**Hand-over after the visit: reception robot**

The customer supplies reception robots to hotels, clinics and offices, loads its own software and sends its own technicians. It wants 1,000 a year of an indoor wheeled robot with two screens: a face on a head that nods, and a touch screen that visitors use like a lectern. Two arms gesture; they carry nothing.

**Size.** At most 500 mm wide, 550 deep, 1,300 high and 25 kg.

**Visitors.** The touch screen shows at least 14 inches, between 600 and 950 mm above the floor, with 80 mm of toe room under its front edge. The face shows at least 8 inches and nods 25° up and 10° down from rest. The arms swing through 40° and never press harder than 10 N at the hand. People lean on the touch screen's lower edge, corners included: 50 N must neither tip nor break anything. A 10 N touch on the middle of the face must not rock the robot.

**Floors.** Dry indoor air, sometimes freshly mopped floors. It finds its own way at 0.6 m/s or more, climbs 1 in 12 ramps, crosses 10 mm door sills and never drives down stairs. One red button stops wheels, head and arms, even on a ramp, and leaves the computers running.

**Power.** A 25.2 V battery, a mean draw of 36 W, and 10 hours per charge. The customer's dock exists: two level rows of sprung contacts, 13 mm apart, their middle 99 mm above the floor; an infrared beacon at 80 mm; 4 A at up to 29.4 V. A charger with a 5.5 x 2.1 plug must fit too. A full charge takes at most 10 hours with the robot awake. A technician swaps the battery on site with one cover off.

---

**A lectern that people lean on**

The awkward load is a hand on the touch screen. Toe room puts the screen's edge ahead of the base, so every push there tries to tip the robot. I lay a 15.6 inch panel back 52° from the vertical. The front of its bezel spans 700 to 837 mm in height and ends 286 ahead of the body's axis; the bumper, with its sonar rims, ends just past 190, which leaves 95 of toe room.

Two driven wheels with castors let the robot turn on the spot, so the neck needs no turntable. The question is which wheels are rigid. With a rigid driven axle and sprung castors, the body balances on the axle and dips at each touch. I turn that round: three castors are rigid, two side by side 150 ahead and one 150 behind, and both drives hang in one sprung cradle. A cross bar joins the two swing arms, so the cradle also resists roll. It pivots 90 ahead of the axle, drops 8 and rises 13 there.

Two springs of 47 N act 49 behind the pivot: 94 × 49/90 = 51 N at the tyres, and about 22 N of cradle weight makes 73 N on the pair. I take 17 kg for the robot, or 167 N, with its centre of mass 10 ahead of the body's axis by my estimate. The front castors trail, so their contacts are at worst 136 ahead:

- 50 N straight down on the middle of the edge gives 50 × 0.15 = 7.5 N·m. Weight less tyre lift gives 167 × 0.126 − 73 × 0.116 = 12.6 N·m, so the rear castor stays down.
- 50 N on a corner, 190 off the middle, gives 9.5 N·m of roll. The tyres resist 73 × 0.148 = 10.8 N·m before one lifts. After a turn on the spot the castors, under 120 and 24 N in front and behind, touch the floor 14 to opposite sides. With a single front castor that could take off (120 − 24) × 0.014 = 1.3 N·m, and then 9.5/0.19 = 50 N would tip the robot. So two stand in front, 36 either side of the middle, where they just clear each other as they swivel. The outer one then still touches 22 out, and the castors add 120 × 0.022 + 24 × 0.014 = 3.0 N·m: it takes 13.8/0.19 = 72 N to tip the robot.
- 10 N on the face, 1 m up, gives 10 N·m. The braked swing arms then press the tyres 10 × 80/90 = 9 N harder, which leaves 167 × 0.146 − 82 × 0.156 = 11.6 N·m about the rear castor.

**Drives**

A 1 in 12 ramp asks 167 × 0.083 = 14 N, or 0.55 N·m a wheel at a radius of 80. Each 36 mm planetary motor gives 1.5 N·m rated and 2.7 at peak. At 83 of its 110 rpm the robot does 0.7 m/s. A spring-applied brake of 0.06 N·m behind the 50:1 gearbox holds 3 N·m at the wheel without power, which answers the stop button on a ramp as long as the tyres grip.

The gearbox should not carry the robot. A stainless axle runs in two 15 x 28 x 7 bearings in a turned housing, and the tyre's middle lies between them. The axle takes the motor's flatted shaft, so the motor gives torque only. The tyres are soft, 55 Shore A, and grooved across on both sides of a plain middle rib. The swing arms are milled 6061; cross bar and pivot blocks are sawn from one 25 x 12 flat bar. The chassis is a laser-cut steel plate, 4.76 thick, low in the base.

**Spine, not shell**

I could let the torso shells carry the screen. Then each seam is a structural joint, and a technician who opens the robot takes its strength away. Instead two 20 x 20 aluminium profiles rise from the chassis to 800. A hand's 50 N, 0.3 m ahead of them, makes 15 N·m. On a section modulus of about 700 mm³ that is 21 MPa even if one upright takes it all. The screen bracket is bent from 1.9 steel; its screws, 32 apart in height, share 15/0.032 = 470 N between the two uprights.

Decks and ribs are 2.28 aluminium, laser cut and bent. Four of them have a tab whose screws pass through cross holes in the spine, so drilling sets their height. The top rib is clamped on the spine's ends. Their flanges carry the skirt and the torso's covers.

At 1,000 a year the covers are injection moulded. Thermoforming would leave tongues, screw wells and bosses to be added by hand. The ABS shells of base and torso are 3 thick, most others 2.5. Skirt and torso part where they draw straight off; only pieces with cross holes or recesses, such as bumper and yoke, need slides. The screen's housing is PC-ABS: a ribbed dish, closed on to the bezel by 18 screws round all four sides.

**Head and arms**

I allow 1.3 kg for the head, centred 80 above its axis. It rests 12° back and looks 30° further up: 1.3 × 9.81 × 0.08 × sin 42° = 0.68 N·m. A metal-geared servo, 1.05 N·m rated and 3.2 at stall, lies inside it. A hexagon takes its torque to a fixed stub, so the servo always knows the angle. Two flanged bearings carry the head. The left one locates it; the right one floats 2.5 each way on its stub, because the bent neck bracket will not hold its width exactly. That stub is hollow and passes the head's lead. An M5 screw on each side stops the head 3° past its range.

The same servo swings each arm, 15° forward and 30° back of plumb. I allow 0.35 kg, centred 120 down, or 0.2 N·m at 30°. Driven solidly, the servo could press 3.2/0.254 = 12.6 N at the tip of the hand, which is too much, so a slip clutch goes between: two linings at a mean radius of 7.4, with a friction of 0.35. Stock disc springs, 0.6 thick, would press them with 405 N. They would slip at 2 × 0.35 × 405 × 7.4 = 2.1 N·m, and with the arm's weight that is 2.3/0.213 = 10.8 N at the middle of the palm. So the discs are made to order, 0.5 thick: they press with 194 N, and the clutch slips at 1.0 N·m. The hub's length sets the spring force, so nobody adjusts it. A Hall switch finds plumb again after a slip.

**Seeing, and power**

A laser scanner looks out through an infrared-clear band at the waist; a depth camera and five sonar pairs cover what it misses. For stairs, a ranger under the screen meets the floor 465 ahead of the front castors. On a wet floor, at a friction of 0.3, the tyres brake with 22 N: 0.7²/(2 × 22/17) = 190 mm, and I estimate 290 with reaction time and unloading. Six drop sensors guard turns, which are taken slowly.

Ten hours at 36 W is 360 Wh. A 20 Ah pack holds 504 Wh. It lies low on a tray and comes out to the rear. One trunk of cables runs up between the uprights, and the motor leads have a loop for the cradle's travel.

**Order of building**

Castors and bumper go on the chassis first, then cradle, tray and spine. Decks come down the spine with their boards fitted. Waist and band follow before anything wide. Then come the two upper ribs, neck, yoke, torso and screen. The head goes in open, both stubs are pushed in, its lead is threaded and it is shut. Arms, rear cover, battery and skirt are last. For service the rear skirt comes off first, with four screws.

**Against the brief**

- Size: met, 410 of 500 over the hands, 474 of 550 deep, 1,151 of 1,300 at the top of the nod.
- Mass: met on paper. I specify 17 kg; my piece-by-piece sum is 18.5, of 25 allowed. To be weighed.
- Touch screen, its height and toe room: met, 15.6 inches for 14, 700 to 837 within 600 to 950, 95 for 80.
- Face: met, about 136 x 192 of the picture visible, or 9.3 inches for 8; 30° up for 25, 15° down for 10.
- Arms: swing met, 45° for 40. Force met by calculation: with the arm's weight 1.2/0.254 = 4.7 N at the tip of the hand and 1.2/0.213 = 5.6 N at the middle of the palm. Nearer the shoulder a pinch is harder, 9.4 N halfway down.
- 50 N on the screen: no tipping by calculation, neither on the middle of the edge nor at a corner, which takes 72 N; the moulded housing is to be tested. It is no handrail. On a wet floor a push square to the glass has a level part of 31 N. At a friction of 0.3 the braked tyres would hold about 0.3 × 73/(1 − 0.3 × 80/90) = 30 N; the robot could slide back, and a visitor fall. Hence the soft, grooved tread: a wet friction of 0.4, to be proved by test, holds 0.4 × 73/(1 − 0.4 × 80/90) = 45 N. At a corner that is not enough: the push also twists the robot, and the near tyre must hold 31/2 + 31 × 0.19/0.296 = 35 N. It carries at most (73 + 31 × 80/90)/2 + 39 × 0.19/0.296 = 75 N, of which 0.4 makes 30, so the robot turns away. It needs a friction of at least 0.47, or stiffer springs and the tipping sums done again.
- 10 N on the face: met by calculation, 11.6 against 10 N·m, or about 11.1 with both arms back. That rests on my estimate of the centre of mass, which has to be measured before release.
- Speed and ramp: met, 0.7 m/s for 0.6 and, at 18.5 kg, 0.60 of 1.5 N·m; on a wet ramp the tyres pull 30 N for the 15 needed. Finding its way is to be shown with the customer's software.
- 10 mm sill: to be tested on a dry floor, missed at a crawl on a wet one. To climb a square edge at a crawl the tyres need a friction of √(80² − 70²)/70 = 0.55, which a dry floor just gives, and by my estimate about 2.5 of the motors' 2.7 N·m peak. On a wet floor the robot needs a run-up, or the sill a bevel. Even 0.4 falls short there: can the customer bevel the sills on mopped routes, or let the robot wait until they dry?
- Stairs: to be tested, 290, or about 310 at 18.5 kg, against 465.
- Stop button: met for the wheels, whose brakes close, and for the computers, which stay on. Facing down a wet ramp, the braked tyres hold 0.3 × 73/(1 + 0.3 × 80/90) = 17 N against 15, so the tread's test must cover that too. Missed for the head: its servo loses power and has no brake, so it sinks on to its stop screws. An arm that is held back may also sink toward plumb. A 1 in 12 ramp adds 5° of lean, so the head needs a spring-applied brake that holds over 1.3 × 9.81 × 0.08 × sin 47° = 0.75 N·m, and each shoulder a friction ring that holds over 0.35 × 9.81 × 0.12 × sin 35° = 0.24; room for them has to be found.
- Supply and draw: 25.2 V met; 36 W is my budget, to be measured.
- Running time: met at that draw, 0.9 × 504/36 = 12.6 hours for 10.
- Charging: 2.8 A are left for the pack, about 8.3 hours with the taper, to be tested.
- Dock and plug: met; strips 13 apart at 99, receiver at 80, socket on the back.
- Battery swap: met, one cover. The dock's leads cross over two corners of the pack and have to be pushed aside.

One more weak spot: uprights and trunk hide up to 100° behind the scanner, so the robot backs slowly, on its rear sonars. Whether those two leave a gap has to be worked out and tried before release.

The model below still lacks the head's brake and the friction rings. Both hold up its release, and so do the push at a corner, the measuring of the centre of mass, the check of the rear sonars for a gap, the tread's test on a wet floor and, until the customer has answered, the wet sills.

design.py (build123d, millimetres) builds the pieces and their assembly, and ends with product, the parts list, where each made piece names the folder of its shop programs. Its other words: bodies: what moves as one, the first standing still; joins: how the copies of a body hold; joints: a tree, each at 0 in the pose drawn; stops: copies that meet at the end of a range; rolls: how it runs on the floor; springs: their two ends; cables: drawn only; order: each copy with the way it comes from, and how far; show: about six seconds of the product at work; along: threaded on before the wire is fixed; yearly: how many are made in a year; spec: the ratings, loads, sizes and flows of such a product; drives: what moves each axis. Part 1 of 4:

FILE: design.py
"""Dual-screen reception robot: two driven wheels, a nodding head and two swinging arms."""
import math
from functools import cache

from build123d import *


# ---- stock and holes
STEEL = 1.9  # sheet of brackets
HEAVY = 3.04  # sheet of the brackets that are tapped M3
ALU = 2.28  # sheet of decks, ribs and the head carrier
BEND = 2.5  # inside radius of all bends
WALL = 3  # large mouldings
THIN = 2.5  # small mouldings
SEAM = 0.4  # gap between two shells
TONGUE = 3  # how far one shell laps under the next
CLEAR = {2.2: 2.5, 2.9: 3.3, 3: 3.4, 4: 4.5, 5: 5.5, 6: 6.6, 8: 8.4}  # clearance holes
PILOT = {2.2: 1.75, 2.9: 2.3}  # holes for thread-forming screws
CLINCH = {3: (4.2, 6.3, 1.5), 4: (5.4, 7.9, 2), 5: (6.4, 8.7, 2)}  # clinch nuts: hole, body, height
BOND = 0.1  # play of a round seat that is bonded
WELL = {2.2: 5.4, 2.9: 7, 3: 7, 4: 9}  # bore of a screw's well

# ---- chassis and drives
CHASSIS_Z, CHASSIS_T = 46, 4.76
FLOOR = CHASSIS_Z + CHASSIS_T
WHEEL_CUT_X = 124  # the wheels' cut-outs: a bearing housing's flange drops past this edge, and the swing arm lands inside it
CHASSIS_HALF = [(48, -162), (56, -143), (84, -140), (120, -128), (146, -114), (146, -103), (WHEEL_CUT_X, -103), (WHEEL_CUT_X, 63), (170, 63), (166, 78), (146, 108), (84, 142), (30, 154), (19, 162)]
AXLE_Y, WHEEL_D, TYRE_W, TRACK = -20, 160, 38, 296
AXLE_Z = WHEEL_D / 2
MOTOR_X = 114  # the gearbox's face; a drive's own z runs outward from here
MOTOR_D, GEARBOX_L, CAN_L, BRAKE_L, ENCODER_L = 36, 39.5, 50, 14, 8
MOTOR_SHAFT, MOTOR_PILOT, MOTOR_PCD = 8, 22, 28
SWING_L, SWING_T, SWING_HEAD, SWING_EYE, SWING_CORNER = 90, 12, (22, 20), 10, 7  # the swing arm, from its pivot to the axle
SET_SCREW_Z = 7.5
HOUSING_FLANGE, HOUSING_FLANGE_T, HOUSING_PCD, HOUSING_D, HOUSING_END = 52, 5, 43, 35, 43
WHEEL_BEARING = (15, 28, 7)  # 6902
BEARING_Z = 25
HUB_Z = BEARING_Z + 2 * WHEEL_BEARING[2]
AXLE_START, AXLE_END, AXLE_FLATS, AXLE_COLLAR = 3.5, 54, 12, 18
RIM_R, HUB_END, RIM_CROWN, WHEEL_WASHER = 68, 55, 63, (6.4, 17, 3)
TYRE_Z = TRACK / 2 - MOTOR_X - TYRE_W / 2
CASTOR_D, CASTOR_W, CASTOR_TRAIL = 35, 24, 14
CASTOR_SPOTS = {"left front": (36, -150), "right front": (-36, -150), "rear": (0, 150)}  # at the very ends of the bumper's floor: a sill of 12, met at full speed, pitches the robot half way to its balance
CRADLE_Y, CROSS_BAR_Y, CRADLE_RANGE = AXLE_Y - SWING_L, -61, [-5.08, 8.27]
FLAT_BAR, BAR_HOLES = (25, 12), 15  # stock of cross bar and pivot blocks, and the pitch of the screws in their ends
FLANGED_BUSH_BORE = 8  # shaft diameter
FLANGED_BUSH_OD = 10  # housing bore
FLANGED_BUSH_L = 10  # length in all, flange included
FLANGED_BUSH_FLANGE = 15  # flange diameter
FLANGED_BUSH_T = 1  # flange thickness
FLANGED_BUSH_CH = 0.8  # length of the lead-in outside
BUSH_PLAY, SHOULDER_L = 0.5, 16  # on an ISO 7379 shoulder screw
SPRING_X, SPRING_Z, SPRING_TOP = 92, AXLE_Z + FLAT_BAR[1] / 2, 120
SPRING_D, SPRING_WIRE, SPRING_COILS, SPRING_FREE = 19, 1.6, 9, 67  # 47 N each; with the cradle's weight, 73 N on the tyres
BUMP, BUMP_GAP, SPRING_POST_HEAD, SPRING_POST_HOLE = (8, 14, 3), 8.2, (20, 3), 11.5  # a rubber washer is the upper stop
BATTERY, BATTERY_Y = (170, 124, 70), 97  # it lifts out to the rear when the rear skirt is off
TRAY_TOP, TRAY_LIP, TRAY_FEET, TRAY_STANDOFF, STRAP = FLOOR + 20, 16, (144, 68), 7.1, (25, 1.5)
PAD_T, DISPLAY_PAD_T, PAD_CORNER, PAD_SQUEEZE = 3, 6, 4, 0.9  # foam
# Drop sensors: x, y, heading. Their beams slant outward, and meet the floor 73 ahead of the front castors and outside both tyres.
DROP_SENSORS = {"right drop": (-52, -165, 0), "left drop": (52, -165, 0), "right corner drop": (-146, -126, -30), "left corner drop": (146, -126, 30),
                "right rear drop": (-146, 126, -150), "left rear drop": (146, 126, 150)}
DROP_Z, DROP_PITCH, DROP_SLANT, DROP_WINDOW = 76, 26, 30, (13, 7)

# ---- frame
SPINE, SPINE_X, SPINE_Y, SPINE_TOP = 20, 50, 20, 800
SPINE_FACE = SPINE_Y - SPINE / 2
SLOT_W, SLOT_LIP, SLOT_DEEP = 6.2, 1.8, 6.3
DECK_Z, SCANNER_DECK_Z, WAIST_RIB_Z, CHEST_RIB_Z = 196, 312, 432.72, 552  # undersides
TAB_W, TAB_H, TAB_HOLE, WINDOW_REAR = 124, 23, 15, 54  # the tab that holds a deck on the spine
TAB_SCREW_Z = (*[z + ALU - TAB_HOLE for z in (DECK_Z, SCANNER_DECK_Z, WAIST_RIB_Z)], CHEST_RIB_Z + TAB_HOLE)  # cross holes in the spine set each deck's height
POSTS, POST_D = [(-105, -86), (-112, 86), (105, -86), (112, 86)], 10
DECK, RING_R = (244, -136, 138), 119
LUG_W, FRONT_LUG_X, REAR_LUG_X, SCANNER_NUT_X = 18, 125, 105, 28  # where the skirt is screwed to the decks
RIB_FRONT, RIB_SIDE, RIB_DROP, RIB_HOLE = -78, 112, 22, 14
CHEST_RIB_REAR, TOP_RIB_REAR = 100, 80
RIB_SCREW_Z = (CHEST_RIB_Z + ALU - RIB_HOLE, SPINE_TOP + ALU - RIB_HOLE)
PANEL_SCREW_X, COVER_SCREW_X = 72, 42
BOARD, BOARD_Y, STANDOFF = (170, 118), -69, 10
BOARD_HOLES = [(x, y) for x in (-80, 0, 80) for y in (-54, 54)]
PLUGS = {  # the drive board's sockets
    "battery": (77, 33), "dock": (-78, 36), "left motor": (72, 6), "right motor": (-72, 6), "computer": (0, 30),
    **{name: (x, 53) for name, x in (("right servo", -62), ("head", -44), ("stop", -26), ("switch", -12), ("charger", 14), ("screen", 34), ("left servo", 56))},
    **{name: (x, -53) for name, x in (("right corner drop", -66), ("right sonar", -51), ("right drop", -36), ("dock sensor", -20), ("middle sonar", 16), ("left drop", 36), ("left sonar", 51), ("left corner drop", 66))},
    **{f"{side} rear {kind}": (x, y) for side, x in (("left", 80), ("right", -80)) for kind, y in (("sonar", -28), ("drop", -42))}, "rear dock sensor": (80, -14), "floor ranger": (-80, -14),
}
COMPUTER, COMPUTER_Y, COMPUTER_HOLES = (100, 70, 28), 97, (86, 56)
SCANNER_Y, SCANNER_D, SCANNER_H, SCANNER_HOLES = -42, 76, 41, 42
CAMERA_FLANGE_Y, CAMERA_SCREWS, CAMERA_SCREW_Z, CAMERA_PLUG_X, SCANNER_DECK_REAR = -97, 45, 286, 39, 108
CLAMP_Z = (295, 559)  # the clamps that carry the cable trunk

# ---- base shells; rows: height, half width, half depth, the corner's reach along the diagonal and its shift sideways
SKIRT_Z, BAND_Z, WAIST_Z, TORSO_Z, YOKE_Z = 116, 337, 356, 432, 810
BUMPER_ROWS = [(FLOOR, 192, 156, 193, 43), (73, 199.5, 185, 215.5, 23), (92, 202.3, 189.3, 219.8, 20), (SKIRT_Z, 203, 190, 220.6, 20)]
SKIRT_ROWS = [(SKIRT_Z, 203, 190, 220.6, 20), (168, 200.4, 186.2, 216.4, 19.5), (192, 196.8, 181.5, 210, 18), (205, 192.5, 177, 203, 16), (219, 185, 171, 193, 13),
              (232, 173.5, 164, 180, 9), (246, 160.5, 156, 165.5, 5), (260, 150, 149, 154, 2), (274, 143, 143, 145.5, 0.5), (290, 137.5, 138, 139, 0), (318, 132, 132.3, 132.3, 0), (BAND_Z - SEAM, 130.3, 130.3, 130.3, 0)]
DOCK_Y = 184  # the flat that meets the dock
LAP = 4  # height of the lip between bumper and skirt
BUMPER_SCREWS = [(s * x, y) for s in (-1, 1) for x, y in ((64, -134), (112, 108))]
SONAR_Z, SONAR_X, SONAR_PITCH, SONAR_D, SONAR_BEZEL = 98.5, 112, 21, 16, (45, 24)
DOCK_SLOT, DOCK_SLOT_Z = (27, 7), 80  # one in front, and one under the charging strips
STRIP, STRIP_T, STRIP_Z, STRIP_PITCH, STRIP_STUDS = (78, 9), 1.21, 99, 13, 56  # charging strips
DEPTH_Z, DEPTH_WINDOW, DEPTH_LENSES = 293, (92, 27), (-32, 0, 32)
DEPTH_SURROUND = (4.3, 0.7)  # the sunk border of the depth window
CREASE_Z, CREASE_R, CREASE_DEEP = 132, 5, 0.25  # the fine line over the bumper
SKIRT_RIBS = [(140, 174), (172, 171), (262, 133)]  # height and free edge
NECK_RING, RING_SCREW_R = 103, 111  # inner radius and screw circle of the waist's flange
WAIST_R, SPIGOT_H = (129.7, 126), 6
VENT, VENT_Z = (60, 3), (317, 323, 329)  # warm air leaves at the back of the skirt

# ---- torso; rows: height, half width, front, back, fullness
ROUND = 0.5523  # the fullness of a circle
TORSO_ROWS = [(TORSO_Z + SEAM, 126, 126, 126, ROUND), (445, 126, 126, 126, ROUND), (464, 126.5, 126.3, 125.5, 0.58), (480, 130, 127.5, 124.5, 0.66), (498, 134, 128.5, 123.5, 0.76), (530, 134.5, 128, 122, 0.82),
              (640, 134.5, 123, 117, 0.92), (740, 134.5, 115, 108, 1.03), (785, 134, 109.5, 101.5, 1.09), (800, 132, 106, 97.5, 1.1), (YOKE_Z, 128, 102, 92.5, 1.1)]
CHEST_RIM, CHEST_PROUD = (116, 491, 75, 0.83), 2.5  # half width, lower edge, height of the corner, fullness
CHEST_LIP, CHEST_LIP_OUT, CHEST_LIP_TOP = (16, 1.1), 6.5, 790  # the white lip round the rim: radius and height, distance from the rim, where it runs out
CHEST_RECESS, CHEST_Y = (101.5, 519, 52, 0.92), -91.5  # the floor on which the panel lies
SNOUT_W, SNOUT_Z, SNOUT_DRAFT = 142, (704, 779), 1.1  # hides the screen bracket
COVER = (88, 518, 799, 45, 1.0)  # rear cover: half width, lower and upper edge, corner, fullness
COVER_LIP = (4, 1.5)  # width and thickness of the lip with which it lies on both shells
TORSO_RIBS = [(z, 122) for z in (500, 590, 660, 730)]  # height and free edge
CONSOLE, CONSOLE_Z, CONSOLE_Y, CONSOLE_PITCH = (128, 62), 728, 99, 45  # stop button, switch and socket
SPEAKER, SPEAKER_X, SPEAKER_Y, SPEAKER_Z, SPEAKER_HOLES, BAFFLE = 52, 36, 102, 622, 42, (45.6, 48.6)

# ---- yoke, neck and shoulders
PIVOT_Y, PITCH_Z, SHOULDER_Z = -12, 913, 854
HEAD_RANGE = [-30, 15]  # 30 up, 15 down
LIMIT_R, LIMIT_ANGLE, LIMIT_SLOT = 29, 23, 6.5  # an M5 screw on each side stops the head 3 degrees past its range
YOKE_ROWS = [(YOKE_Z + SEAM, 125.2, 102, 89.5, 1.12), (826, 124.8, 91, 76, 1.14), (850, 124.3, 76, 59, 1.15), (880, 123.6, 64, 42, 1.15), (PITCH_Z, 122.8, 55, 29, 1.15), (925, 121.8, 51, 25.5, 1.15),
             (935, 119.5, 46, 20.5, 1.15), (943, 115.5, 39, 14, 1.15), (949, 109.5, 30, 5, 1.15), (952, 103.5, 22, -2, 1.15)]
RIDGE_STEP = 8  # the chest rim runs on up each horn as a ridge, so far inside its side
SCOOP_R, SCOOP_X, SCOOP_RAMPS = 80, 100.4, (15, 50)
YOKE_SCREW_X, YOKE_PORT, STUB_PORT = 62, (76, 68), 32
NECK_X, NECK_W = 107.5, 76  # outer face and width of the neck bracket
SERVO, SERVO_UP, SERVO_DOWN, SERVO_EAR, SERVO_AXIS = (40.4, 20), 10, 26.7, 2.5, 10.1  # standard servo case
SERVO_HOLES = [(x, y) for x in (-34.85, 14.65) for y in (-5, 5)]
SPLINE_D, SPLINE_TOP, SPLINE_GRIP = 5.9, 15.4, 3.4  # 25-tooth servo spline
PIVOT_BEARING, PIVOT_FLANGE, PIVOT_SEAT = (15, 24, 5), (26, 1.1), 23.99  # F6802ZZ
STUB_FLANGE, STUB_FLANGE_T, STUB_PCD, STUB_D = 30, 3, 24, 17
# The head's left bearing locates it: a screw clamps the inner ring between servo hub and drive stub, and a keeper holds the outer ring in the carrier.
# The right one floats on its stub, which takes up the scatter of the neck bracket's bends. A hexagon carries the servo's torque, so that the servo always knows the head's angle
FLOAT, HUB_HEX, HUB_HEX_END = 2.5, 10, 99
KEEPER, KEEPER_HOLE, KEEPER_SCREW_V, KEEPER_SHIM = (44, 27), 21, 17, (3, 6, 1)
# Each arm is driven through a slip clutch: two linings on a mean radius of 7.4, at a friction of 0.35 and 194 N, give at 1.0 N m. It needs no setting: the screw seats
# its washer on the end of the hub, which squeezes two disc springs by 0.9 on the flat of their curve; 0.1 of wear costs 4%. The thrust washer turns with the hub, on two flats
CLUTCH_FLANGE, CLUTCH_SHOULDER, CLUTCH_STEM, CLUTCH_FLATS, LINING = (18, 2.6), 9.1, 11, 9, (11.2, 18, 1)
DISC_SPRING, DISC_FREE, DISC_FITTED = (11.2, 22.5, 0.5), 1.15, 0.7  # the diameters of DIN 2093 C 22.5, in thinner strip
# A Hall switch in each bearing cup sees a magnet in the shaft when the arm hangs plumb: the controller checks every swing and every rest against it, and finds the arm again after a slip
INDEX_SWITCH, INDEX_SWITCH_R, INDEX_GAP, INDEX_MAGNET, INDEX_MAGNET_R = (4, 20), 23.5, 1, (4, 2), 22
BARREL, BARREL_X = (88, 78), (125.4, 157)
SHOULDER_SERVO_X, BARREL_WALL_X, ARM_BEARING_X, ARM_FLANGE_X = 134.7, 147.7, 151, 166.5
ARM_BEARING, ARM_CLIP_GROOVE = (25, 37, 10), (23.9, 1.3)  # 3805, whose two rows take the arm's tilt; DIN 471 25 x 1.2
CUP_FLANGE, CUP_FLANGE_T, CUP_PCD, CUP_D, CUP_LIP = 64, 6.3, 56, 42, (34, 1.2)  # holds the arm's bearing
ARM_FLANGE, ARM_FLANGE_T, ARM_PCD, ARM_PILOT = 50, 3.8, 38, 24
STOP_PIN, STOP_PIN_R, NOTCH_R, NOTCH_W, NOTCH_ANGLE = (6, 18), 24.4, 24, 6.35, 33  # a dowel in a notch stops the arm 33 degrees each side of plumb

# ---- arms; rows: height over the parting at the hand, growth of the outline
ARM_X, ARM_SWING, ARM_L, ARM_R = 175, 8, 218, (39.5, 27, 36)
ARM_ROWS = [(0, 0), (9, -0.8), (16, -3), (21.5, -7), (25.3, -13), (27.5, -21)]
ARM_INNER, ARM_OUTER, ARM_COLLAR, ARM_RIM = 14.5, 23, 38.2, 17  # heights of the two shells at the shoulder; radius and height of the collar
ARM_SCREWS = [(0, 21), (0, -24), (0, -226)]
CAP, CAP_Z, CAP_SLOPE = (35.2, 39), 14.3, 14  # the shoulder cap's half axes, and the slanted flat that carries it
CAP_ROWS = [(0, 0), (3, -1.2), (6, -5), (8.2, -12), (9.4, -22)]
PAD_PROUD = 2.2
ELBOW_PAD, HAND_PAD, PALM_PAD = (57, 80, -136), (50, 70, -213), (58, 68, -213)  # width, length, middle
TIP_BAND = 12  # the elbow pad ends square; hand and palm pad run on as a band round the tip

# ---- head; its own z is the way it looks; rows: z, growth of the outline, radius and height of the camera pod
HEAD_LEAN, HEAD_HALF, HEAD_V, HEAD_CORNERS, HEAD_FULL = 12, 98.5, (-68, 214), (44, 32), 1.12
POD_V, FACE_Z, FACE_T = 219, 36, 2
FRAME_ROWS = [(0, 0, 17.5, POD_V), (14, -0.4, 17.2, POD_V), (25, -1.2, 16.9, POD_V), (31, -2.9, 16.6, POD_V), (34.6, -5.8, 16.1, POD_V), (FACE_Z, -9.5, 15.3, POD_V)]
REAR_ROWS = [(0, 0, 17.5, POD_V), (9, -0.8, 16.8, 218.6), (16, -3.4, 15.4, 216.5), (21.5, -8.5, 13.5, 211.5), (24.6, -14.5, 12, 205), (26, -21, 11, 198)]
FACE, FACE_WINDOW, FACE_WINDOW_V = (86.3, -57, 193.5, 27, 16), (142, 192), 80.5
FACE_PANEL, FACE_PANEL_V, FACE_GLASS = (143, 228.6), 88.2, (150, 204)  # a 10.1 inch panel, of which the window shows 192 of 217
FACE_RIM, FACE_NOTCH = (1.9, 0.6), (30, 24, 4)  # the shallow notch over the face: its width at the edge and at its foot, its depth from the edge
STRIP_WINDOW, STRIP_V, STRIP_SCREWS = (74, 18), -34, 88
LENS_RING, LENS_COLLAR, CAMERA_BOSSES = 27, (31.4, 1.5), [(-14, 207), (14, 207)]
EAR, EAR_V, EAR_PROUD = (30, 12), 146, 3.5
CARRIER_Z, CARRIER_X, CARRIER_V, CHEEK_V = 24, 90, (-22, 186), -36
CARRIER_SCREWS = [(x, v) for x in (-84, 84) for v in (40, 168)]
HEAD_SCREWS = [(-26, -6), (26, -6), (-66, 142), (66, 142)]
HEAD_SERVO_X, SERVO_FOOT, FOOT_SLOT = 70, [(60, -8), (60, 28)], 5  # in the slots the servo is slid home in its hub
TABLET, TABLET_V, TABLET_HOLES = (104, 68), 88, (94, 58)
MIC_BOARD, MIC_V, MIC_HOLES, MICS = (102, 13), -51.5, 92, (-39, -13, 13, 39)  # four microphones listen forward through the chin
MIC_PORTS, MIC_TAPE, MIC_TAPE_HOLE = (1.2, 2), (86, 11, 1), 3

# ---- chest screen; its own z is square to the glass
SCREEN_AT, SCREEN_LEAN, SCREEN, SCREEN_T, SCREEN_R = (0, -198.5, 768.5), 52, (380, 221), 16, 11
SCREEN_WINDOW = (356, 196)
CHEST_PANEL, CHEST_GLASS, CHEST_BACK = (350.7, 205.3), (360, 206), -9  # the slim panel, and the touch glass whose black border hides its frame
SCREEN_RIM = (2.6, 2, 0.6)  # the bead round the face: distance from the edge, width, height
# The back is a ribbed dish. It lies on a ledge all round the bezel and is screwed to all four sides, which closes it to a stiff shell
BULGE, BULGE_RIM, BULGE_Z, VESA = (230, 124), (352, 198), -34, 75  # the dish's floor and rim; VESA 75 with M4
LEDGE, BACK_RIB, BACK_RIB_TOP, BACK_RIB_X, DISPLAY_PAD_X = 1.2, 1.2, -10.5, (68, 106), 158
END_SCREWS, EDGE_SCREWS = [(x, y) for x in (-183.6, 183.6) for y in (-88, 0, 88)], [(x, y) for x in (-150, -90, -30, 30, 90, 150) for y in (-106.2, 106.2)]
SCREEN_SCREWS = END_SCREWS + EDGE_SCREWS
PLAYER, PLAYER_HOLES, PLAYER_Z = (116, 58), (106, 48), -23
CHEEK_X, CHEEK_Z, BRACKET_SCREW_Z = 64, (716, 770), (727, 759)
POD, POD_AT, POD_DEPTH, POD_LENSES = (76, 33), (0, -170, 637.5), 14, (-20, 0, 20)
POD_CAMERA_SCREWS, POD_BOARD_Z = [(-31, 0), (31, 0)], 1.8
STALK_D, STALK_SLEEVE, STALK_NECK, STALK_STEP = 14, 18, 10, 677
RANGER, RANGER_Y, RANGER_WINDOW = (24, 14, 7), -195, 10  # it looks out of the snout's floor, slanted like the drop sensors, at the floor 465 ahead of the front castors


# ---- helpers
def sin(degrees):
    return math.sin(math.radians(degrees))


def cos(degrees):
    return math.cos(math.radians(degrees))


def tan(degrees):
    return math.tan(math.radians(degrees))


def grid(w, h, x=0, y=0):
    return [(x + i * w / 2, y + j * h / 2) for i in (-1, 1) for j in (-1, 1)]


def mirrored(half):
    return [*half, *[(-x, y) for x, y in half[::-1]]]


def circle_of(d, count, first=0):
    return [(d / 2 * cos(first + 360 * k / count), d / 2 * sin(first + 360 * k / count)) for k in range(count)]


def rod(start, way, d, length):
    return Solid.make_cylinder(d / 2, length, Plane(start, z_dir=way))


def peg(start, way, d, length, draft=1):
    """A drafted pin that is d across at its start and widens along way."""
    return Solid.make_cone(d / 2, d / 2 + length * tan(draft), length, Plane(start, z_dir=way))


def well(seat, way, size, length, spare=0):
    """A screw's well that stands on seat and opens along way: its boss, its bore and its hole."""
    seat, way = Vector(seat), Vector(way)
    return peg(seat, way, WELL[size] + 4, length, 0.7), peg(seat + way * (THIN - spare), way, WELL[size] + 2 * spare, length + 20, 0.7), rod(seat - way, way, CLEAR[size], THIN + 2)


def boss(tip, way, size, length, depth):
    """A boss for a thread-forming screw that grows from its tip along way, and its pilot hole."""
    return peg(tip, way, 2 * size + 0.8, length, 0.7), peg(Vector(tip) - Vector(way), way, PILOT[size] + 0.12, depth + 1, -0.6)


def slot_wire(w, h, z=0, x=0, y=0):
    with BuildSketch() as outline:
        SlotOverall(max(w, h), min(w, h), rotation=90 * (h > w))
    return Pos(x, y, z) * outline.wire()


def box_wire(w, h, r, z=0, x=0, y=0):
    with BuildSketch() as outline:
        RectangleRounded(w, h, r)
    return Pos(x, y, z) * outline.wire()


def ruled(*wires):
    return Solid.make_loft(list(wires), ruled=True)


def prism(wire, z0, z1):
    return Solid.extrude(Face(Pos(0, 0, z0) * wire), (0, 0, z1 - z0))


def even(rows, count):
    """Rows at even steps, on curves that pass through the given ones and never overshoot them."""
    steps = [math.hypot(b[0] - a[0], max(abs(v - u) for u, v in zip(a[1:4], b[1:4]))) for a, b in zip(rows, rows[1:])]
    rates = [[(v - u) / h for u, v in zip(a, b)] for a, b, h in zip(rows, rows[1:], steps)]
    slopes = [rates[0], *([2 * p * q / (p + q) if p * q > 0 else 0 for p, q in zip(a, b)] for a, b in zip(rates, rates[1:])), rates[-1]]
    out = []
    for i in range(count):
        s, k = i * sum(steps) / (count - 1), 0
        while k < len(steps) - 1 and s > steps[k]:
            s, k = s - steps[k], k + 1
        t, h = s / steps[k], steps[k]
        out.append([(1 + 2 * t) * (1 - t) ** 2 * a + t * (1 - t) ** 2 * h * p + t * t * (3 - 2 * t) * b + t * t * (t - 1) * h * q for a, b, p, q in zip(rows[k], rows[k + 1], slopes[k], slopes[k + 1])])
    return out


def inset(rows, wall, sizes):
    """The rows of the surface that lies wall inside; the first sizes after the height shrink."""
    out = []
    for k, row in enumerate(rows):
        a, b = rows[max(k - 1, 0)], rows[min(k + 1, len(rows) - 1)]
        leans = [math.atan2(a[i] - b[i], b[0] - a[0]) for i in range(1, sizes + 1)]
        drop = wall * math.sin(max(*leans, 0))
        out.append([row[0] - drop, *(v - (wall - drop * math.sin(t)) / math.cos(t) for v, t in zip(row[1:], leans)), *row[sizes + 1:]])
    return out


def skin(section, rows, count, sizes, wall=0, past=(0, 0)):
    """A smooth solid through rows; with wall, the one that lies so far inside. past runs it on beyond its two ends."""
    rows = inset(even(rows, count), wall, sizes)
    for k, near, far in ((0, 1, past[0]), (-1, -2, past[1])):
        f = far / math.dist(rows[k][:2], rows[near][:2])
        rows[k] = [v + (v - u) * f for u, v in zip(rows[near], rows[k])]
    return Solid.make_loft([section(*row) for row in rows])


def quarter(middle, a, b, full):
    """The curve from middle + a to middle + b; a fullness of 0.55 is an ellipse, 1.2 is nearly square."""
    m, a, b, bulge = Vector(middle), Vector(a), Vector(b), min((1 + full) / 2, 1)
    return Edge.make_bezier(m + a, m + a + b * 0.75 * full, m + (a + b) * bulge, m + b + a * 0.75 * full, m + b)


def oval(z, half, front, back, full, cut=False):
    """A section of torso or yoke; cut gives only its half on +x."""
    middle, depth = (0, (back - front) / 2, z), (front + back) / 2
    a, b, c, d = (0, -depth, 0), (half, 0, 0), (0, depth, 0), (-half, 0, 0)
    rest = [Edge.make_line((0, back, z), (0, -front, z))] if cut else [quarter(middle, c, d, full), quarter(middle, d, a, full)]
    return Wire([quarter(middle, a, b, full), quarter(middle, b, c, full), *rest])


def plan(z, half, depth, reach, shift):
    """A section of skirt or bumper: front, back and both sides are bows that meet at four corners."""
    x, y = (reach + shift) * cos(45), (reach - shift) * cos(45)
    out_x, out_y, near = x + (half - x) * 4 / 3, y + (depth - y) * 4 / 3, 0.448
    bows = [[(-x, -y), (-near * x, -out_y), (near * x, -out_y), (x, -y)], [(x, -y), (out_x, -near * y), (out_x, near * y), (x, y)]]
    return Wire([Edge.make_bezier(*[(s * u, s * v, z) for u, v in bow]) for s in (1, -1) for bow in bows])


def shield(half, low, high, foot, crown, full, z=0, grow=0):
    """An outline with straight sides, from low to high, that is rounded over foot below and crown above."""
    a, lo, hi = half + grow, (0, low + foot, z), (0, high - crown, z)
    down, up = (0, -foot - grow, 0), (0, crown + grow, 0)
    return Wire([quarter(lo, down, (a, 0, 0), full), Edge.make_line((a, *lo[1:]), (a, *hi[1:])), quarter(hi, (a, 0, 0), up, full),
                 quarter(hi, up, (-a, 0, 0), full), Edge.make_line((-a, *hi[1:]), (-a, *lo[1:])), quarter(lo, (-a, 0, 0), down, full)])


def below(shape, z):
    return shape.split(Plane.XY.offset(z), Keep.BOTTOM)


def seam_slab(seam, walls, reach, spare=0):
    """A slab that crosses a seam by reach and lies so far under the skin at its root and its tip. seam: its place, the shell's rows, their count, the two columns that give the section, its ends."""
    place, rows, count, columns, (low, high) = seam
    sections = []
    for wall, z in zip(walls, (SEAM / 2, -reach)):
        a, b = [[(s * row[k], row[0], z) for row in inset(even(rows, count), wall, 3)] for s, k in zip((-1, 1), columns)]
        sections.append(Wire([Edge.make_spline(a), Edge.make_line(a[-1], b[-1]), Edge.make_spline(b[::-1]), Edge.make_line(b[0], a[0])]))
    return below(place * ruled(*sections), high + spare).split(Plane.XY.offset(low - spare))


def tongue(seam):
    return seam_slab(seam, (1.65, 1.8), TONGUE).cut(seam_slab(seam, (2.8, 2.65), TONGUE, 1))


def rebate(seam):
    return seam_slab(seam, (1.45, 1.6), TONGUE + SEAM, SEAM)


def inner_ribs(place, ribs):
    """Level ribs with a straight free edge, which draw along the place's z."""
    return [place * ruled(box_wire(400, 1.3, 0.4, edge, y=z), box_wire(400, 1.7, 0.4, edge + 16, y=z)) for z, edge in ribs]


UP, DOWN, FRONT, BACK, RIGHT, LEFT = (0, 0, 1), (0, 0, -1), (0, -1, 0), (0, 1, 0), (1, 0, 0), (-1, 0, 0)
FOOT = (Align.CENTER, Align.CENTER, Align.MIN)
FACING = Location(Plane.XZ)  # x stays, y points up, z points to the front
FLIP, ABOUT = Rot(0, 180, 0), Rot(0, 0, 180)
SCREEN_PLACE = Location(SCREEN_AT, (90 - SCREEN_LEAN, 0, 0))
HEAD_PLACE = Location((0, PIVOT_Y, PITCH_Z), (90 - HEAD_LEAN, 0, 0))


# ---- base shells
def docked(shape, wall, lean):
    """The shape without what lies behind the docking flat."""
    return shape.split(Plane((0, DOCK_Y - wall, SKIRT_Z), z_dir=(0, cos(lean), sin(lean))), Keep.BOTTOM)


@cache
def bumper_body(wall=0):
    rows = [[row[0], *(v - wall for v in row[1:4]), row[4]] for row in BUMPER_ROWS]
    if wall:
        foot, knee = BUMPER_ROWS[:2]
        flares = [(b - a) / (knee[0] - FLOOR) for a, b in zip(foot[1:4], knee[1:4])]
        rows[0] = [FLOOR + wall, *(v + wall * (f - math.hypot(1, f)) for v, f in zip(foot[1:4], flares)), foot[4] - wall * 0.9]
        rows[-1][0] += LAP + 1
    return docked(ruled(*[plan(*row) for row in rows]), wall, -1)


@cache
def lap_body(wall, z0, z1):
    _, half, depth, reach, shift = SKIRT_ROWS[0]
    return docked(ruled(*[plan(z, *(v - wall - (z - SKIRT_Z) * tan(2) for v in (half, depth, reach)), shift) for z in (z0, z1)]), wall, 2)


@cache
def skirt_body(wall=0):
    return docked(skin(plan, SKIRT_ROWS, 18, 3, wall, (1, 2) if wall else (0, 0)), wall, 2)


@cache
def sonar_planes():
    """The flat seats on the bumper, each square to it: three in front, and two behind for backing"""
    front = plan(SONAR_Z, *BUMPER_ROWS[2][1:]).edges().sort_by(Axis.Y)[0]
    spots = [min((k / 400 for k in range(401)), key=lambda t: abs((front @ t).X - x)) for x in (-SONAR_X, 0, SONAR_X)]
    planes = [Plane(front @ t, x_dir=front % t, z_dir=(front % t).cross(Vector(UP))) for t in spots]
    return [p.offset(-0.9) for p in (*planes, *[Plane(ABOUT * p.location) for p in planes[::-2]])]


def sonar_window(plane):
    """Its ends flare, so that the windows draw straight out."""
    w, h = SONAR_BEZEL
    return plane * (ruled(slot_wire(w + 0.6, h + 0.6), slot_wire(w + 4, h + 3, 3)) + ruled(slot_wire(w - 4.4, h - 3.1, -4), slot_wire(w - 0.7, h - 2.9, 0.1)))


def dock_slot(turn=Location()):
    return turn * FACING * prism(slot_wire(*DOCK_SLOT, y=DOCK_SLOT_Z), 176, 192)


STUDS = grid(STRIP_STUDS, STRIP_PITCH, 0, STRIP_Z)


def bumper_opening():
    half = [(14, -125), (24, -135), (24, -150), (28, -159), (44, -159), (48, -150), (48, -135), (58, -125), (116, -125), (128, -102), (163, -102), (171, -94), (171, -82), (179, -71), (179, 31), (171, 42), (171, 54), (163, 63),
            (140, 96), (100, 98), (82, 112), (82, 138), (12, 138), (12, 150), (8, 159)]
    with BuildSketch(Plane.XY.offset(FLOOR - 1)) as opening:
        Polygon(*mirrored(half), align=None)
        fillet(opening.vertices(), 3)
    return extrude(opening.sketch, 10, taper=-1, mode=Mode.PRIVATE)


DROPS = [Pos(x, y, DROP_Z) * Rot(0, 0, heading) for x, y, heading in DROP_SENSORS.values()]
DROP_SCREWS = [(place * Pos(s * DROP_PITCH / 2, 0)).position for place in DROPS for s in (-1, 1)]


def drop_windows():
    d, ahead = DROP_WINDOW
    return [place * peg((0, -ahead, 0), DOWN, d, 26) for place in DROPS]


def make_bumper():
    bosses = [boss(tip, DOWN, 2.9, 24, 8.4 if k in (0, 3) else 12.5) for k, tip in enumerate(DROP_SCREWS)]
    with BuildPart() as bumper:
        add(bumper_body())
        add(lap_body(1.65, SKIRT_Z - 2, SKIRT_Z + LAP))
        add(bumper_body(WALL).cut(*[b[0] for b in bosses]), mode=Mode.SUBTRACT)
        add([bumper_opening(), *drop_windows(), *[b[1] for b in bosses]], mode=Mode.SUBTRACT)
        add([*[sonar_window(p) for p in sonar_planes()], dock_slot(), dock_slot(ABOUT)], mode=Mode.SUBTRACT)
        add([rod((x, DOCK_Y - 5, z), BACK, CLEAR[3], 10) for x, z in STUDS], mode=Mode.SUBTRACT)
        add([rod((x, y, FLOOR - 1), UP, CLEAR[4], WALL + 2) for x, y in BUMPER_SCREWS], mode=Mode.SUBTRACT)
    return bumper.part


def make_sonar_sleeve():
    w, h = SONAR_BEZEL
    with BuildPart() as sleeve:
        add(ruled(slot_wire(w, h), slot_wire(w - 1.2, h - 1.2, 2)))
        add(ruled(*[slot_wire(w - less, h - less, z) for less, z in ((3.4, -8), (2, -3.8), (2.6, -3.2), (2.5, 0))]))  # 0.4 tight in the bumper, with a barb behind its wall
        add(ruled(slot_wire(w - 5, h - 5, 0.8), slot_wire(w - 3.6, h - 3.6, 2.1)), mode=Mode.SUBTRACT)
        add([peg((x, 0, 1), DOWN, SONAR_D - 0.5, 10, 0.6) for x in (-SONAR_PITCH / 2, SONAR_PITCH / 2)], mode=Mode.SUBTRACT)
        add([peg((0, y, -1), DOWN, 4, 8) for y in (-6.3, 6.3)], mode=Mode.SUBTRACT)  # cored out between the bores
    return sleeve.part


def make_charging_block():
    w, h = STRIP[0] + 10, STRIP_PITCH + STRIP[1] + 6
    with BuildPart() as block:
        add(ruled(box_wire(w, h, 4), box_wire(w - 0.6, h - 0.6, 3.7, WALL + 0.6)))
        for y in (-STRIP_PITCH / 2, STRIP_PITCH / 2):
            add(ruled(box_wire(STRIP[0] + 0.4, STRIP[1] + 0.4, 1.5, WALL, y=y), box_wire(STRIP[0] + 0.6, STRIP[1] + 0.6, 1.6, WALL + 1, y=y)), mode=Mode.SUBTRACT)
        with GridLocations(STRIP_STUDS, STRIP_PITCH, 2, 2):
            Hole(CLEAR[3] / 2)
    return block.part


RING_SCREWS = circle_of(2 * RING_SCREW_R, 4, 45)


SKIRT_SCREW_Z = (DECK_Z + ALU - RIB_HOLE, SCANNER_DECK_Z + ALU - RIB_HOLE)
SKIRT_SCREWS = [(s * x, y, z) for x, y, z in zip((FRONT_LUG_X, PANEL_SCREW_X), (DECK[1], CAMERA_FLANGE_Y), SKIRT_SCREW_Z) for s in (-1, 1)]
SKIRT_SEATS = [(s * x, y, z) for x, y, z in zip((REAR_LUG_X, SCANNER_NUT_X), (DECK[2], SCANNER_DECK_REAR), SKIRT_SCREW_Z) for s in (-1, 1)]
SKIRT_SEAM = (FACING, SKIRT_ROWS, 18, (1, 1), (SKIRT_Z + LAP + 2, BAND_Z - 10))


def skirt_wells(spare=0):
    return [well(seat, BACK, 4, 46, spare) for seat in SKIRT_SEATS]


def skirt_vents():
    w, h = VENT
    return [FACING * ruled(slot_wire(w, h, -120, y=z), slot_wire(w + 0.6, h + 0.6, -136, y=z)) for z in VENT_Z]


def depth_prism(grow, y0=110, y1=160):
    return FACING * ruled(*[slot_wire(DEPTH_WINDOW[0] + 2 * grow + s, DEPTH_WINDOW[1] + 2 * grow + s, z, y=DEPTH_Z) for z, s in ((y0, -0.5), (y1, 0.7))])


def skirt_half(way, bosses, holes):
    """The skirt parts at its sides. The rear half comes off first, and uncovers the pack, its plug and the screws of the front half."""
    with BuildPart() as half:
        add(skirt_body())
        add(skirt_body(WALL).cut(*bosses, *inner_ribs(FACING if way == FRONT else ABOUT * FACING, SKIRT_RIBS)), mode=Mode.SUBTRACT)
        add(lap_body(1.45, SKIRT_Z - 1, SKIRT_Z + LAP + SEAM), mode=Mode.SUBTRACT)
        add(holes, mode=Mode.SUBTRACT)
        split(bisect_by=Plane(Vector(way) * SEAM / 2, z_dir=way))
    return half.part


def crease():
    z, half, depth, reach, shift = min(even(SKIRT_ROWS, 200), key=lambda row: abs(row[0] - CREASE_Z))
    off = CREASE_R - CREASE_DEEP
    bow = plan(z, half, depth + off, reach + off, shift).edges().sort_by(Axis.Y)[0].trim(0.04, 0.96)
    return Solid.sweep(Face(Wire.make_circle(CREASE_R, Plane(bow @ 0, z_dir=bow % 0))), Wire([bow]))


def make_skirt_front():
    bosses, (border, sunk) = [boss(tip, FRONT, 2.9, 24, 16.5 if k < 2 else 14) for k, tip in enumerate(SKIRT_SCREWS)], DEPTH_SURROUND
    with BuildPart() as half:
        add(skirt_half(FRONT, [b[0] for b in bosses], [*[b[1] for b in bosses], depth_prism(0.3)]))
        add([depth_prism(border).cut(skirt_body(sunk)), crease()], mode=Mode.SUBTRACT)
        add(tongue(SKIRT_SEAM))
    return half.part


def make_skirt_rear():
    return skirt_half(BACK, [w[0] for w in skirt_wells()], [*[s for w in skirt_wells() for s in w[1:]], *skirt_vents(), rebate(SKIRT_SEAM)])


def depth_lenses():
    holes = [rod((x, -110, DEPTH_Z), FRONT, 14, 50) for x in DEPTH_LENSES]
    return holes + [rod((x, -110, DEPTH_Z), FRONT, 3, 50) for x in (-14.5, 14.5)]


def make_depth_bezel():
    with BuildPart() as bezel:
        add(skirt_body(DEPTH_SURROUND[1]) & depth_prism(0))
        add(skirt_body(WALL + 0.05) & depth_prism(4))  # the flange that is bonded behind the skirt
        add(skirt_body(WALL + 1.7), mode=Mode.SUBTRACT)
        add([peg((x, -110, DEPTH_Z), FRONT, 19, 50).cut(skirt_body(2.2)) for x in DEPTH_LENSES], mode=Mode.SUBTRACT)
        add(depth_lenses(), mode=Mode.SUBTRACT)
    return bezel.part


def make_band():
    with BuildPart() as band:
        with BuildSketch(Plane.XZ):
            Polygon((128.3, 0), (130.2, 0), (129.7, WAIST_Z - BAND_Z), (127.8, WAIST_Z - BAND_Z), align=None)
        revolve()
    return band.part


def make_waist():
    (low, high), top = WAIST_R, TORSO_Z + SPIGOT_H
    spigot = high - WALL - 0.6
    with BuildPart() as waist:
        with BuildSketch(Plane.XZ):
            with BuildLine():
                ThreePointArc((low, WAIST_Z), ((low + high) / 2 - 0.45, (WAIST_Z + TORSO_Z) / 2), (high, TORSO_Z))
                Polyline((high, TORSO_Z), (spigot, TORSO_Z), (spigot - 0.3, top), (NECK_RING, top), (NECK_RING + 0.1, top - WALL), (spigot - 2.8, top - WALL), (spigot - 2.6, TORSO_Z - WALL),
                         (high - WALL + 0.1, TORSO_Z - WALL), (low - 4, WAIST_Z - 2.5), (low - 2.8, WAIST_Z - 2.5), (low - 2.65, WAIST_Z), (low, WAIST_Z))
            make_face()
        revolve()
        with Locations(*RING_SCREWS):
            Hole(CLEAR[3] / 2, 2 * top)
    return waist.part


# ---- torso
@cache
def torso_body(wall=0, cut=False):
    return skin(lambda *row: oval(*row, cut), TORSO_ROWS, 26, 3, wall, (2, 4) if wall else (0, 0))


def chest_wire(sizes, grow, y):
    half, low, foot, full = sizes
    return FACING * shield(half, low, YOKE_Z + 60, foot, 20, full, -y, grow)


def chest_prism(grow):
    return ruled(chest_wire(CHEST_RIM, grow + 0.8, -60), chest_wire(CHEST_RIM, grow - 0.6, -140))


def chest_recess(wall=0):
    half, low, foot, full = CHEST_RECESS
    return ruled(chest_wire(CHEST_RECESS, wall * 0.7, CHEST_Y + wall), chest_wire((half + 13, low - 20, foot + 22, 0.85), wall * 1.1, -134))


def cover_prism(grow, draft=(1.2, -0.8)):
    half, low, high, corner, full = COVER
    return FACING * ruled(*[shield(half, low, high, corner, corner, full, -y, grow + s) for y, s in zip((60, 140), draft)])


def torso_wells(spare=0):
    return [well((RIB_SIDE, 0, z), RIGHT, 4, 24, spare) for z in RIB_SCREW_Z]


TORSO_SEAM = (Location(Plane.YZ), TORSO_ROWS, 26, (2, 3), (TORSO_Z + 10, COVER[1] + 5))


def chest_lip():
    """A low bead that follows the rim on +x, from past the seam up the side, where it sinks into the skin."""
    (r, proud), (half, low, foot, full) = CHEST_LIP, CHEST_RIM
    corner = quarter((0, 0, low + foot), (0, 0, -foot - CHEST_LIP_OUT), (half + CHEST_LIP_OUT, 0, 0), full)
    spots = [(-12, low - CHEST_LIP_OUT), *[((corner @ (k / 12)).X, (corner @ (k / 12)).Z) for k in range(13)], *[(half + CHEST_LIP_OUT, z) for z in range(CHEST_LIP_TOP - 200, CHEST_LIP_TOP + 1, 25)]]
    hits = [min(torso_body().find_intersection_points(Axis((x, 0, z), FRONT)), key=lambda hit: hit[0].Y) for x, z in spots]
    path = Edge.make_spline([point - normal * (r - proud * (1 if z < CHEST_LIP_TOP else -0.5)) for (point, normal), (_, z) in zip(hits, spots)])
    return Solid.sweep(Face(Wire.make_circle(r, Plane(path @ 0, x_dir=BACK, z_dir=path % 0))), Wire([path]))


@cache
def torso_half():
    with BuildPart() as shell:
        add([torso_body(0, True), chest_lip()])
        add(torso_body(WALL).cut(*[w[0] for w in torso_wells()], *inner_ribs(Plane.YZ, TORSO_RIBS)), mode=Mode.SUBTRACT)
        add([s for w in torso_wells() for s in w[1:]], mode=Mode.SUBTRACT)
        add([chest_prism(-4.5), cover_prism(SEAM)], mode=Mode.SUBTRACT)
        split(bisect_by=Plane.YZ.offset(SEAM / 2))
    return shell.part


def make_torso_left():
    with BuildPart() as shell:
        add(torso_half())
        add(tongue(TORSO_SEAM).cut(chest_prism(-4.5), cover_prism(SEAM)))
    return shell.part


def make_torso_right():
    with BuildPart() as shell:
        add(torso_half())
        mirror(about=Plane.YZ, mode=Mode.REPLACE)
        add(rebate(TORSO_SEAM), mode=Mode.SUBTRACT)
    return shell.part


def make_chest_rim():
    with BuildPart() as rim:
        add(torso_body(-CHEST_PROUD) & chest_prism(0))
        add(torso_body(-0.05).cut(chest_recess(THIN)), mode=Mode.SUBTRACT)
        add(chest_recess(), mode=Mode.SUBTRACT)
        add(ruled(chest_wire(CHEST_RECESS, -8, CHEST_Y + 4), chest_wire(CHEST_RECESS, -7.8, CHEST_Y - 1)), mode=Mode.SUBTRACT)
        split(bisect_by=Plane((0, CHEST_Y, YOKE_Z - SEAM), z_dir=(0, sin(1), -cos(1))))
    return rim.part


PANEL_SCREWS = [(x, z) for x in (-PANEL_SCREW_X, PANEL_SCREW_X) for z in RIB_SCREW_Z]
SNOUT_FLOOR = SNOUT_Z[0]


def snout(wall=0, y0=CHEST_Y - 1):
    """The box round the screen bracket; inside it narrows to the front like the outside."""
    (low, high), grow = SNOUT_Z, lambda y: 2 * ((y - POD_AT[1]) * tan(SNOUT_DRAFT) - wall)
    return FACING * ruled(*[box_wire(SNOUT_W + grow(y), high - low + grow(y), 7 - wall, -y, y=(low + high) / 2) for y in (y0, -232)])


def snout_holes():
    return [rod((0, y, SNOUT_FLOOR - 2), UP, d, 7) for y, d in ((POD_AT[1], STALK_NECK + 0.3), (RANGER_Y, RANGER_WINDOW))]


def make_chest_panel():
    with BuildPart() as panel:
        add(snout())
        split(bisect_by=Plane(SCREEN_PLACE).offset(BULGE_Z - 0.6), keep=Keep.BOTTOM)
        add(ruled(chest_wire(CHEST_RECESS, -0.4, CHEST_Y), chest_wire(CHEST_RECESS, -0.5, CHEST_Y - THIN)))
        split(bisect_by=Plane.XY.offset(YOKE_Z - SEAM), keep=Keep.BOTTOM)
        bosses = [boss((x, RIB_FRONT, z), FRONT, 2.9, RIB_FRONT - CHEST_Y + 1, RIB_FRONT - CHEST_Y) for x, z in PANEL_SCREWS]
        add([b[0] for b in bosses])
        add([*[b[1] for b in bosses], snout(THIN, CHEST_Y + 1), *snout_holes()], mode=Mode.SUBTRACT)
    return panel.part


COVER_SEATS = [(x, y, z) for x in (-COVER_SCREW_X, COVER_SCREW_X) for y, z in zip((CHEST_RIB_REAR, TOP_RIB_REAR), RIB_SCREW_Z)]

SPEAKER_SCREWS = [p for x in (-SPEAKER_X, SPEAKER_X) for p in grid(SPEAKER_HOLES, SPEAKER_HOLES, x, SPEAKER_Z)]


def cover_wells(spare=0):
    return [well(seat, BACK, 4, 26, spare) for seat in COVER_SEATS]


def console(wall=0):
    (w, h), depth = CONSOLE, 24
    return FACING * ruled(*[box_wire(w + 2 * g, h + 2 * g, 12 + g, -y, y=CONSOLE_Z) for y, g in ((CONSOLE_Y - wall, wall), (CONSOLE_Y + depth, wall + depth * tan(15)))])


def cover_holes():
    """Stop button, rocker switch, charging socket and the speakers' slots."""
    holes = [rod((0, CONSOLE_Y - 4, CONSOLE_Z), BACK, 22.3, 5), rod((CONSOLE_PITCH, CONSOLE_Y - 4, CONSOLE_Z), BACK, 8.2, 5),
             FACING * prism(box_wire(13, 19.2, 0.3, x=-CONSOLE_PITCH, y=CONSOLE_Z), -CONSOLE_Y - 1, 4 - CONSOLE_Y)]
    slots = [(x, SPEAKER_Z + 7 * k, w) for x in (-SPEAKER_X, SPEAKER_X) for k, w in zip(range(-2, 3), (26, 38, 42, 38, 26))]
    return holes + [FACING * ruled(slot_wire(w, 2.8, -108, x, z), slot_wire(w + 0.6, 3.4, -122, x, z)) for x, z, w in slots]


def baffles():
    """A ring under each speaker's frame parts the front of its cone from the back."""
    bore, outside = BAFFLE
    return [peg((x, SPEAKER_Y, SPEAKER_Z), BACK, outside, 20, 0.6).cut(peg((x, SPEAKER_Y, SPEAKER_Z), BACK, bore, 20, -0.6)) for x in (-SPEAKER_X, SPEAKER_X)]


def make_rear_cover():
    bosses, (lip, proud) = [boss((x, SPEAKER_Y, z), BACK, 2.9, 18, 13 if z > SPEAKER_Z else 14.5) for x, z in SPEAKER_SCREWS], COVER_LIP
    with BuildPart() as cover:
        add(torso_body(-proud) & cover_prism(lip))
        add(torso_body(-0.05).cut(cover_prism(0, (-1.4, 0))), mode=Mode.SUBTRACT)
        add(torso_body(WALL - proud).cut(console(WALL), *[w[0] for w in cover_wells()], *[b[0] for b in bosses], *baffles()), mode=Mode.SUBTRACT)
        add([console(), *[s for w in cover_wells() for s in w[1:]], *[b[1] for b in bosses]], mode=Mode.SUBTRACT)
        add(cover_holes(), mode=Mode.SUBTRACT)
    return cover.part


# ---- yoke and shoulders
@cache
def scoop(wall=0):
    """The saddle between the yoke's horns, in which the head swings."""
    r, (front, rear), far = SCOOP_R + wall, SCOOP_RAMPS, 110
    on_arc = lambda a: Vector(PIVOT_Y + r * sin(a), PITCH_Z - r * cos(a))
    a, b = on_arc(-front) + Vector(-cos(front), sin(front)) * far, on_arc(rear) + Vector(cos(rear), sin(rear)) * far
    with BuildPart() as saddle:
        with BuildSketch(Plane.YZ):
            with BuildLine():
                ThreePointArc(on_arc(-front), on_arc(0), on_arc(rear))
                Polyline(on_arc(rear), b, (b.X, 980), (a.X, 980), a, on_arc(-front))
            make_face()
        extrude(amount=120, both=True)
        for s in (1, -1):
            split(bisect_by=Plane((s * (SCOOP_X + wall), 0, PITCH_Z), z_dir=(-s * cos(1.05), 0, sin(1.05))))
        fillet([e for e in saddle.edges() if e.bounding_box().size.X < 5 and e.bounding_box().size.Y > 20 and e.center().Z < 960], 12 + wall)
    return saddle.part


def yoke_wire(z, half, front, back, full):
    depth, middle, ridge = (front + back) / 2, (back - front) / 2, half - RIDGE_STEP
    edges = []
    for s in (1, -1):
        at = lambda x, share: (s * x, middle + share * depth, z)
        side = [Edge.make_bezier(at(0, -1), at(0.9 * ridge, -1), at(ridge - 3, -1), at(ridge - 1, -1), at(ridge, -0.86)),
                Edge.make_bezier(at(ridge, -0.86), at(half - 1, -0.84), at(half, -0.7), at(half, -0.5), at(half, 0)), quarter(at(0, 0), (s * half, 0, 0), (0, depth, 0), full)]
        edges += side if s > 0 else [e.reversed() for e in side[::-1]]
    return Wire(edges)


@cache
def yoke_body(wall=0):
    return skin(yoke_wire, YOKE_ROWS, 14, 3, wall, (2 * bool(wall), 0)).cut(scoop(wall))


def side_place(s, y, z):
    """On side s: z points outward and x to the rear."""
    return Location(Plane((0, y, z), x_dir=BACK, z_dir=(s, 0, 0)))


LIMIT_Y, LIMIT_Z = PIVOT_Y - LIMIT_R * sin(LIMIT_ANGLE), PITCH_Z - LIMIT_R * cos(LIMIT_ANGLE)


def yoke_ports(s):
    """Through the outer and the inner wall for stub shaft and limit screw, and through the outer one for the shoulder."""
    stub, limit, shoulder = side_place(s, PIVOT_Y, PITCH_Z), side_place(s, LIMIT_Y, LIMIT_Z), side_place(s, PIVOT_Y, SHOULDER_Z)
    return [stub * peg((0, 0, 116), UP, STUB_PORT - 0.2, 12), stub * peg((0, 0, SCOOP_X - 1), UP, STUB_D + 2, 5), limit * peg((0, 0, 116), UP, 9.2, 11), limit * peg((0, 0, SCOOP_X - 2), UP, 7, 6),
            shoulder * ruled(slot_wire(*YOKE_PORT, 117), slot_wire(*[v + 0.4 for v in YOKE_PORT], 128))]


NECK_Z = SPINE_TOP + ALU


def make_yoke():
    bosses = [boss((x, PIVOT_Y, NECK_Z + HEAVY), UP, 2.9, 27, 25) for x in (-YOKE_SCREW_X, YOKE_SCREW_X)]
    with BuildPart() as yoke:
        add(yoke_body())
        add(below(yoke_body(THIN), 947), mode=Mode.SUBTRACT)
        add([b[0] for b in bosses])
        add([*[b[1] for b in bosses], *yoke_ports(1), *yoke_ports(-1)], mode=Mode.SUBTRACT)
    return yoke.part


def make_pivot_cap():
    with BuildPart() as cap:
        with BuildSketch(Plane.XZ):
            r = STUB_PORT / 2
            Polygon((0, 0), (r - 1.4, 0), (r - 1.3, -4.5), (r + 0.15, -4.5), (r + 0.25, 0), (r + 1.5, 0), (r + 1.4, 0.7), (r, 1.2), (0, 1.4), align=None)
        revolve()
    return cap.part


BARREL_SCREWS = circle_of(CUP_PCD, 4, 45)


def barrel_wells(spare=0):
    return [well((x, y, NECK_X), UP, 3, BARREL_WALL_X - NECK_X - 1, spare) for x, y in BARREL_SCREWS]


def barrel_body(wall, z0, z1):
    return ruled(*[slot_wire(*[v - 2 * wall - 2 * (z - BARREL_X[0]) * tan(1) for v in BARREL], z) for z in (z0, z1)])


def make_shoulder_housing():
    """Its own z is the distance from the robot's middle."""
    (inner, outer), tips = BARREL_X, SHOULDER_SERVO_X + SERVO_EAR
    floor = BARREL_WALL_X - THIN
    bosses = [boss((x, y, tips), UP, 2.9, floor - tips + 1, floor - tips) for x, y in SERVO_HOLES]
    with BuildPart() as housing:
        add(barrel_body(0, inner, outer))
        add(barrel_body(THIN, inner - 1, floor), mode=Mode.SUBTRACT)
        add(ruled(slot_wire(*[v - 6.4 for v in BARREL], BARREL_WALL_X), slot_wire(*[v - 5.6 for v in BARREL], outer + 1)), mode=Mode.SUBTRACT)
        with BuildSketch(Plane.XZ):  # the ring that centres the cup and backs its bearing
            bore, outside = CUP_LIP[0] / 2, ARM_BEARING[1] / 2 - 0.1
            Polygon((bore - 0.1, BARREL_WALL_X), (outside, BARREL_WALL_X), (outside - 0.1, ARM_BEARING_X), (bore, ARM_BEARING_X), align=None)
        revolve()
        add([*[b[0] for b in bosses], *[w[0] for w in barrel_wells()]])
        add([*[b[1] for b in bosses], *[s for w in barrel_wells() for s in w[1:]]], mode=Mode.SUBTRACT)
        add(prism(slot_wire(25, 17, x=-3), floor - 1, outer), mode=Mode.SUBTRACT)  # for the top of the servo and the clutch
        add([rod((0, s * INDEX_SWITCH_R, floor - 1), UP, INDEX_SWITCH[0] + 2, THIN + 2) for s in (1, -1)], mode=Mode.SUBTRACT)  # the index switch takes the lower one
    return housing.part


# ---- arms: y runs up the arm from the shoulder's axis, z from the parting
def arm_wire(z, grow, fall=0):
    """The arm's outline; it stands z over the parting at the hand, and lower by fall at the shoulder."""
    top, waist, hand = (r + grow for r in ARM_R)
    lift = lambda x, y: (x, y, z - fall * (1 + y / ARM_L))
    half = [[(0, top), (ROUND * top, top), (top, ROUND * top), (top, 0)], [(top, 0), (top, -45), (waist, -95), (waist, -150), (hand, -185), (hand, -ARM_L)],
            [(hand, -ARM_L), (hand, -ARM_L - ROUND * hand), (ROUND * hand, -ARM_L - hand), (0, -ARM_L - hand)]]
    return Wire([Edge.make_bezier(*[lift(s * x, y) for x, y in curve[::s]]) for s in (1, -1) for curve in half[::s]])


@cache
def arm_body(shoulder, wall=0):
    return skin(arm_wire, [(z, grow, z * (1 - shoulder / ARM_ROWS[-1][0])) for z, grow in ARM_ROWS], 10, 1, wall, (bool(wall), 0))


def arm_lap(wall, z0, z1):
    return ruled(*[arm_wire(z, -wall - abs(z) * tan(2)) for z in (z0, z1)])


def arm_wells(spare=0):
    return [well((x, y, 0.2), UP, 2.9, 30, spare) for x, y in ARM_SCREWS]


CAP_SEAT = Location((0, 1, CAP_Z), (-CAP_SLOPE, 0, 0))


def make_arm_outer():
    with BuildPart() as shell:
        add(arm_body(ARM_OUTER))
        split(bisect_by=Plane(CAP_SEAT), keep=Keep.BOTTOM)
        add(arm_body(ARM_OUTER, THIN).split(Plane(CAP_SEAT).offset(-2.2), Keep.BOTTOM).cut(*[w[0] for w in arm_wells()]), mode=Mode.SUBTRACT)
        add([arm_lap(1.2, -0.5, 2.3).cut(*[w[0] for w in arm_wells()]), *[s for w in arm_wells() for s in w[1:]]], mode=Mode.SUBTRACT)
    return shell.part


ARM_FACE = ARM_X - ARM_FLANGE_X


def arm_collar(wall=0):
    return peg((0, 0, ARM_RIM - wall), DOWN, 2 * (ARM_COLLAR - wall), ARM_RIM - wall - 1.5, 1.5)


def arm_recess(wall=0):
    """The shoulder shaft's flange lies in it."""
    return peg((0, 0, ARM_FACE - wall), UP, 2 * (ARM_COLLAR - THIN - 0.2 + 0.8 * wall), ARM_RIM - ARM_FACE + wall + 1, 1.5)


ARM_FLANGE_SCREWS = circle_of(ARM_PCD, 4, 45)


def make_arm_inner():
    bosses = [boss((x, y, -0.2), UP, 2.9, 32, 7.6 if y > -100 else 23) for x, y in ARM_SCREWS]
    with BuildPart() as shell:
        add([arm_body(ARM_INNER), arm_collar(), arm_lap(1.35, -2, 0)])
        add((arm_body(ARM_INNER, THIN) + arm_collar(THIN) + ruled(arm_wire(-3, -THIN + 0.15), arm_wire(1, -THIN + 0.05))).cut(arm_recess(WALL), *[b[0] for b in bosses]), mode=Mode.SUBTRACT)
        add([arm_recess(), *[b[1] for b in bosses]], mode=Mode.SUBTRACT)
        add([rod((0, 0, ARM_FACE - 4), UP, ARM_PILOT + 0.15, 5), *[rod((x, y, ARM_FACE - 4), UP, CLEAR[3], 5) for x, y in ARM_FLANGE_SCREWS]], mode=Mode.SUBTRACT)
    return shell.part


def cap_body(wall=0):
    return skin(lambda z, grow: Wire([Edge.make_ellipse(CAP[0] + grow, CAP[1] + grow, Plane.XY.offset(z))]), CAP_ROWS, 8, 1, wall, (bool(wall), 0))


def make_shoulder_cap():
    with BuildPart() as cap:
        add(cap_body())
        add(cap_body(THIN), mode=Mode.SUBTRACT)
    return cap.part
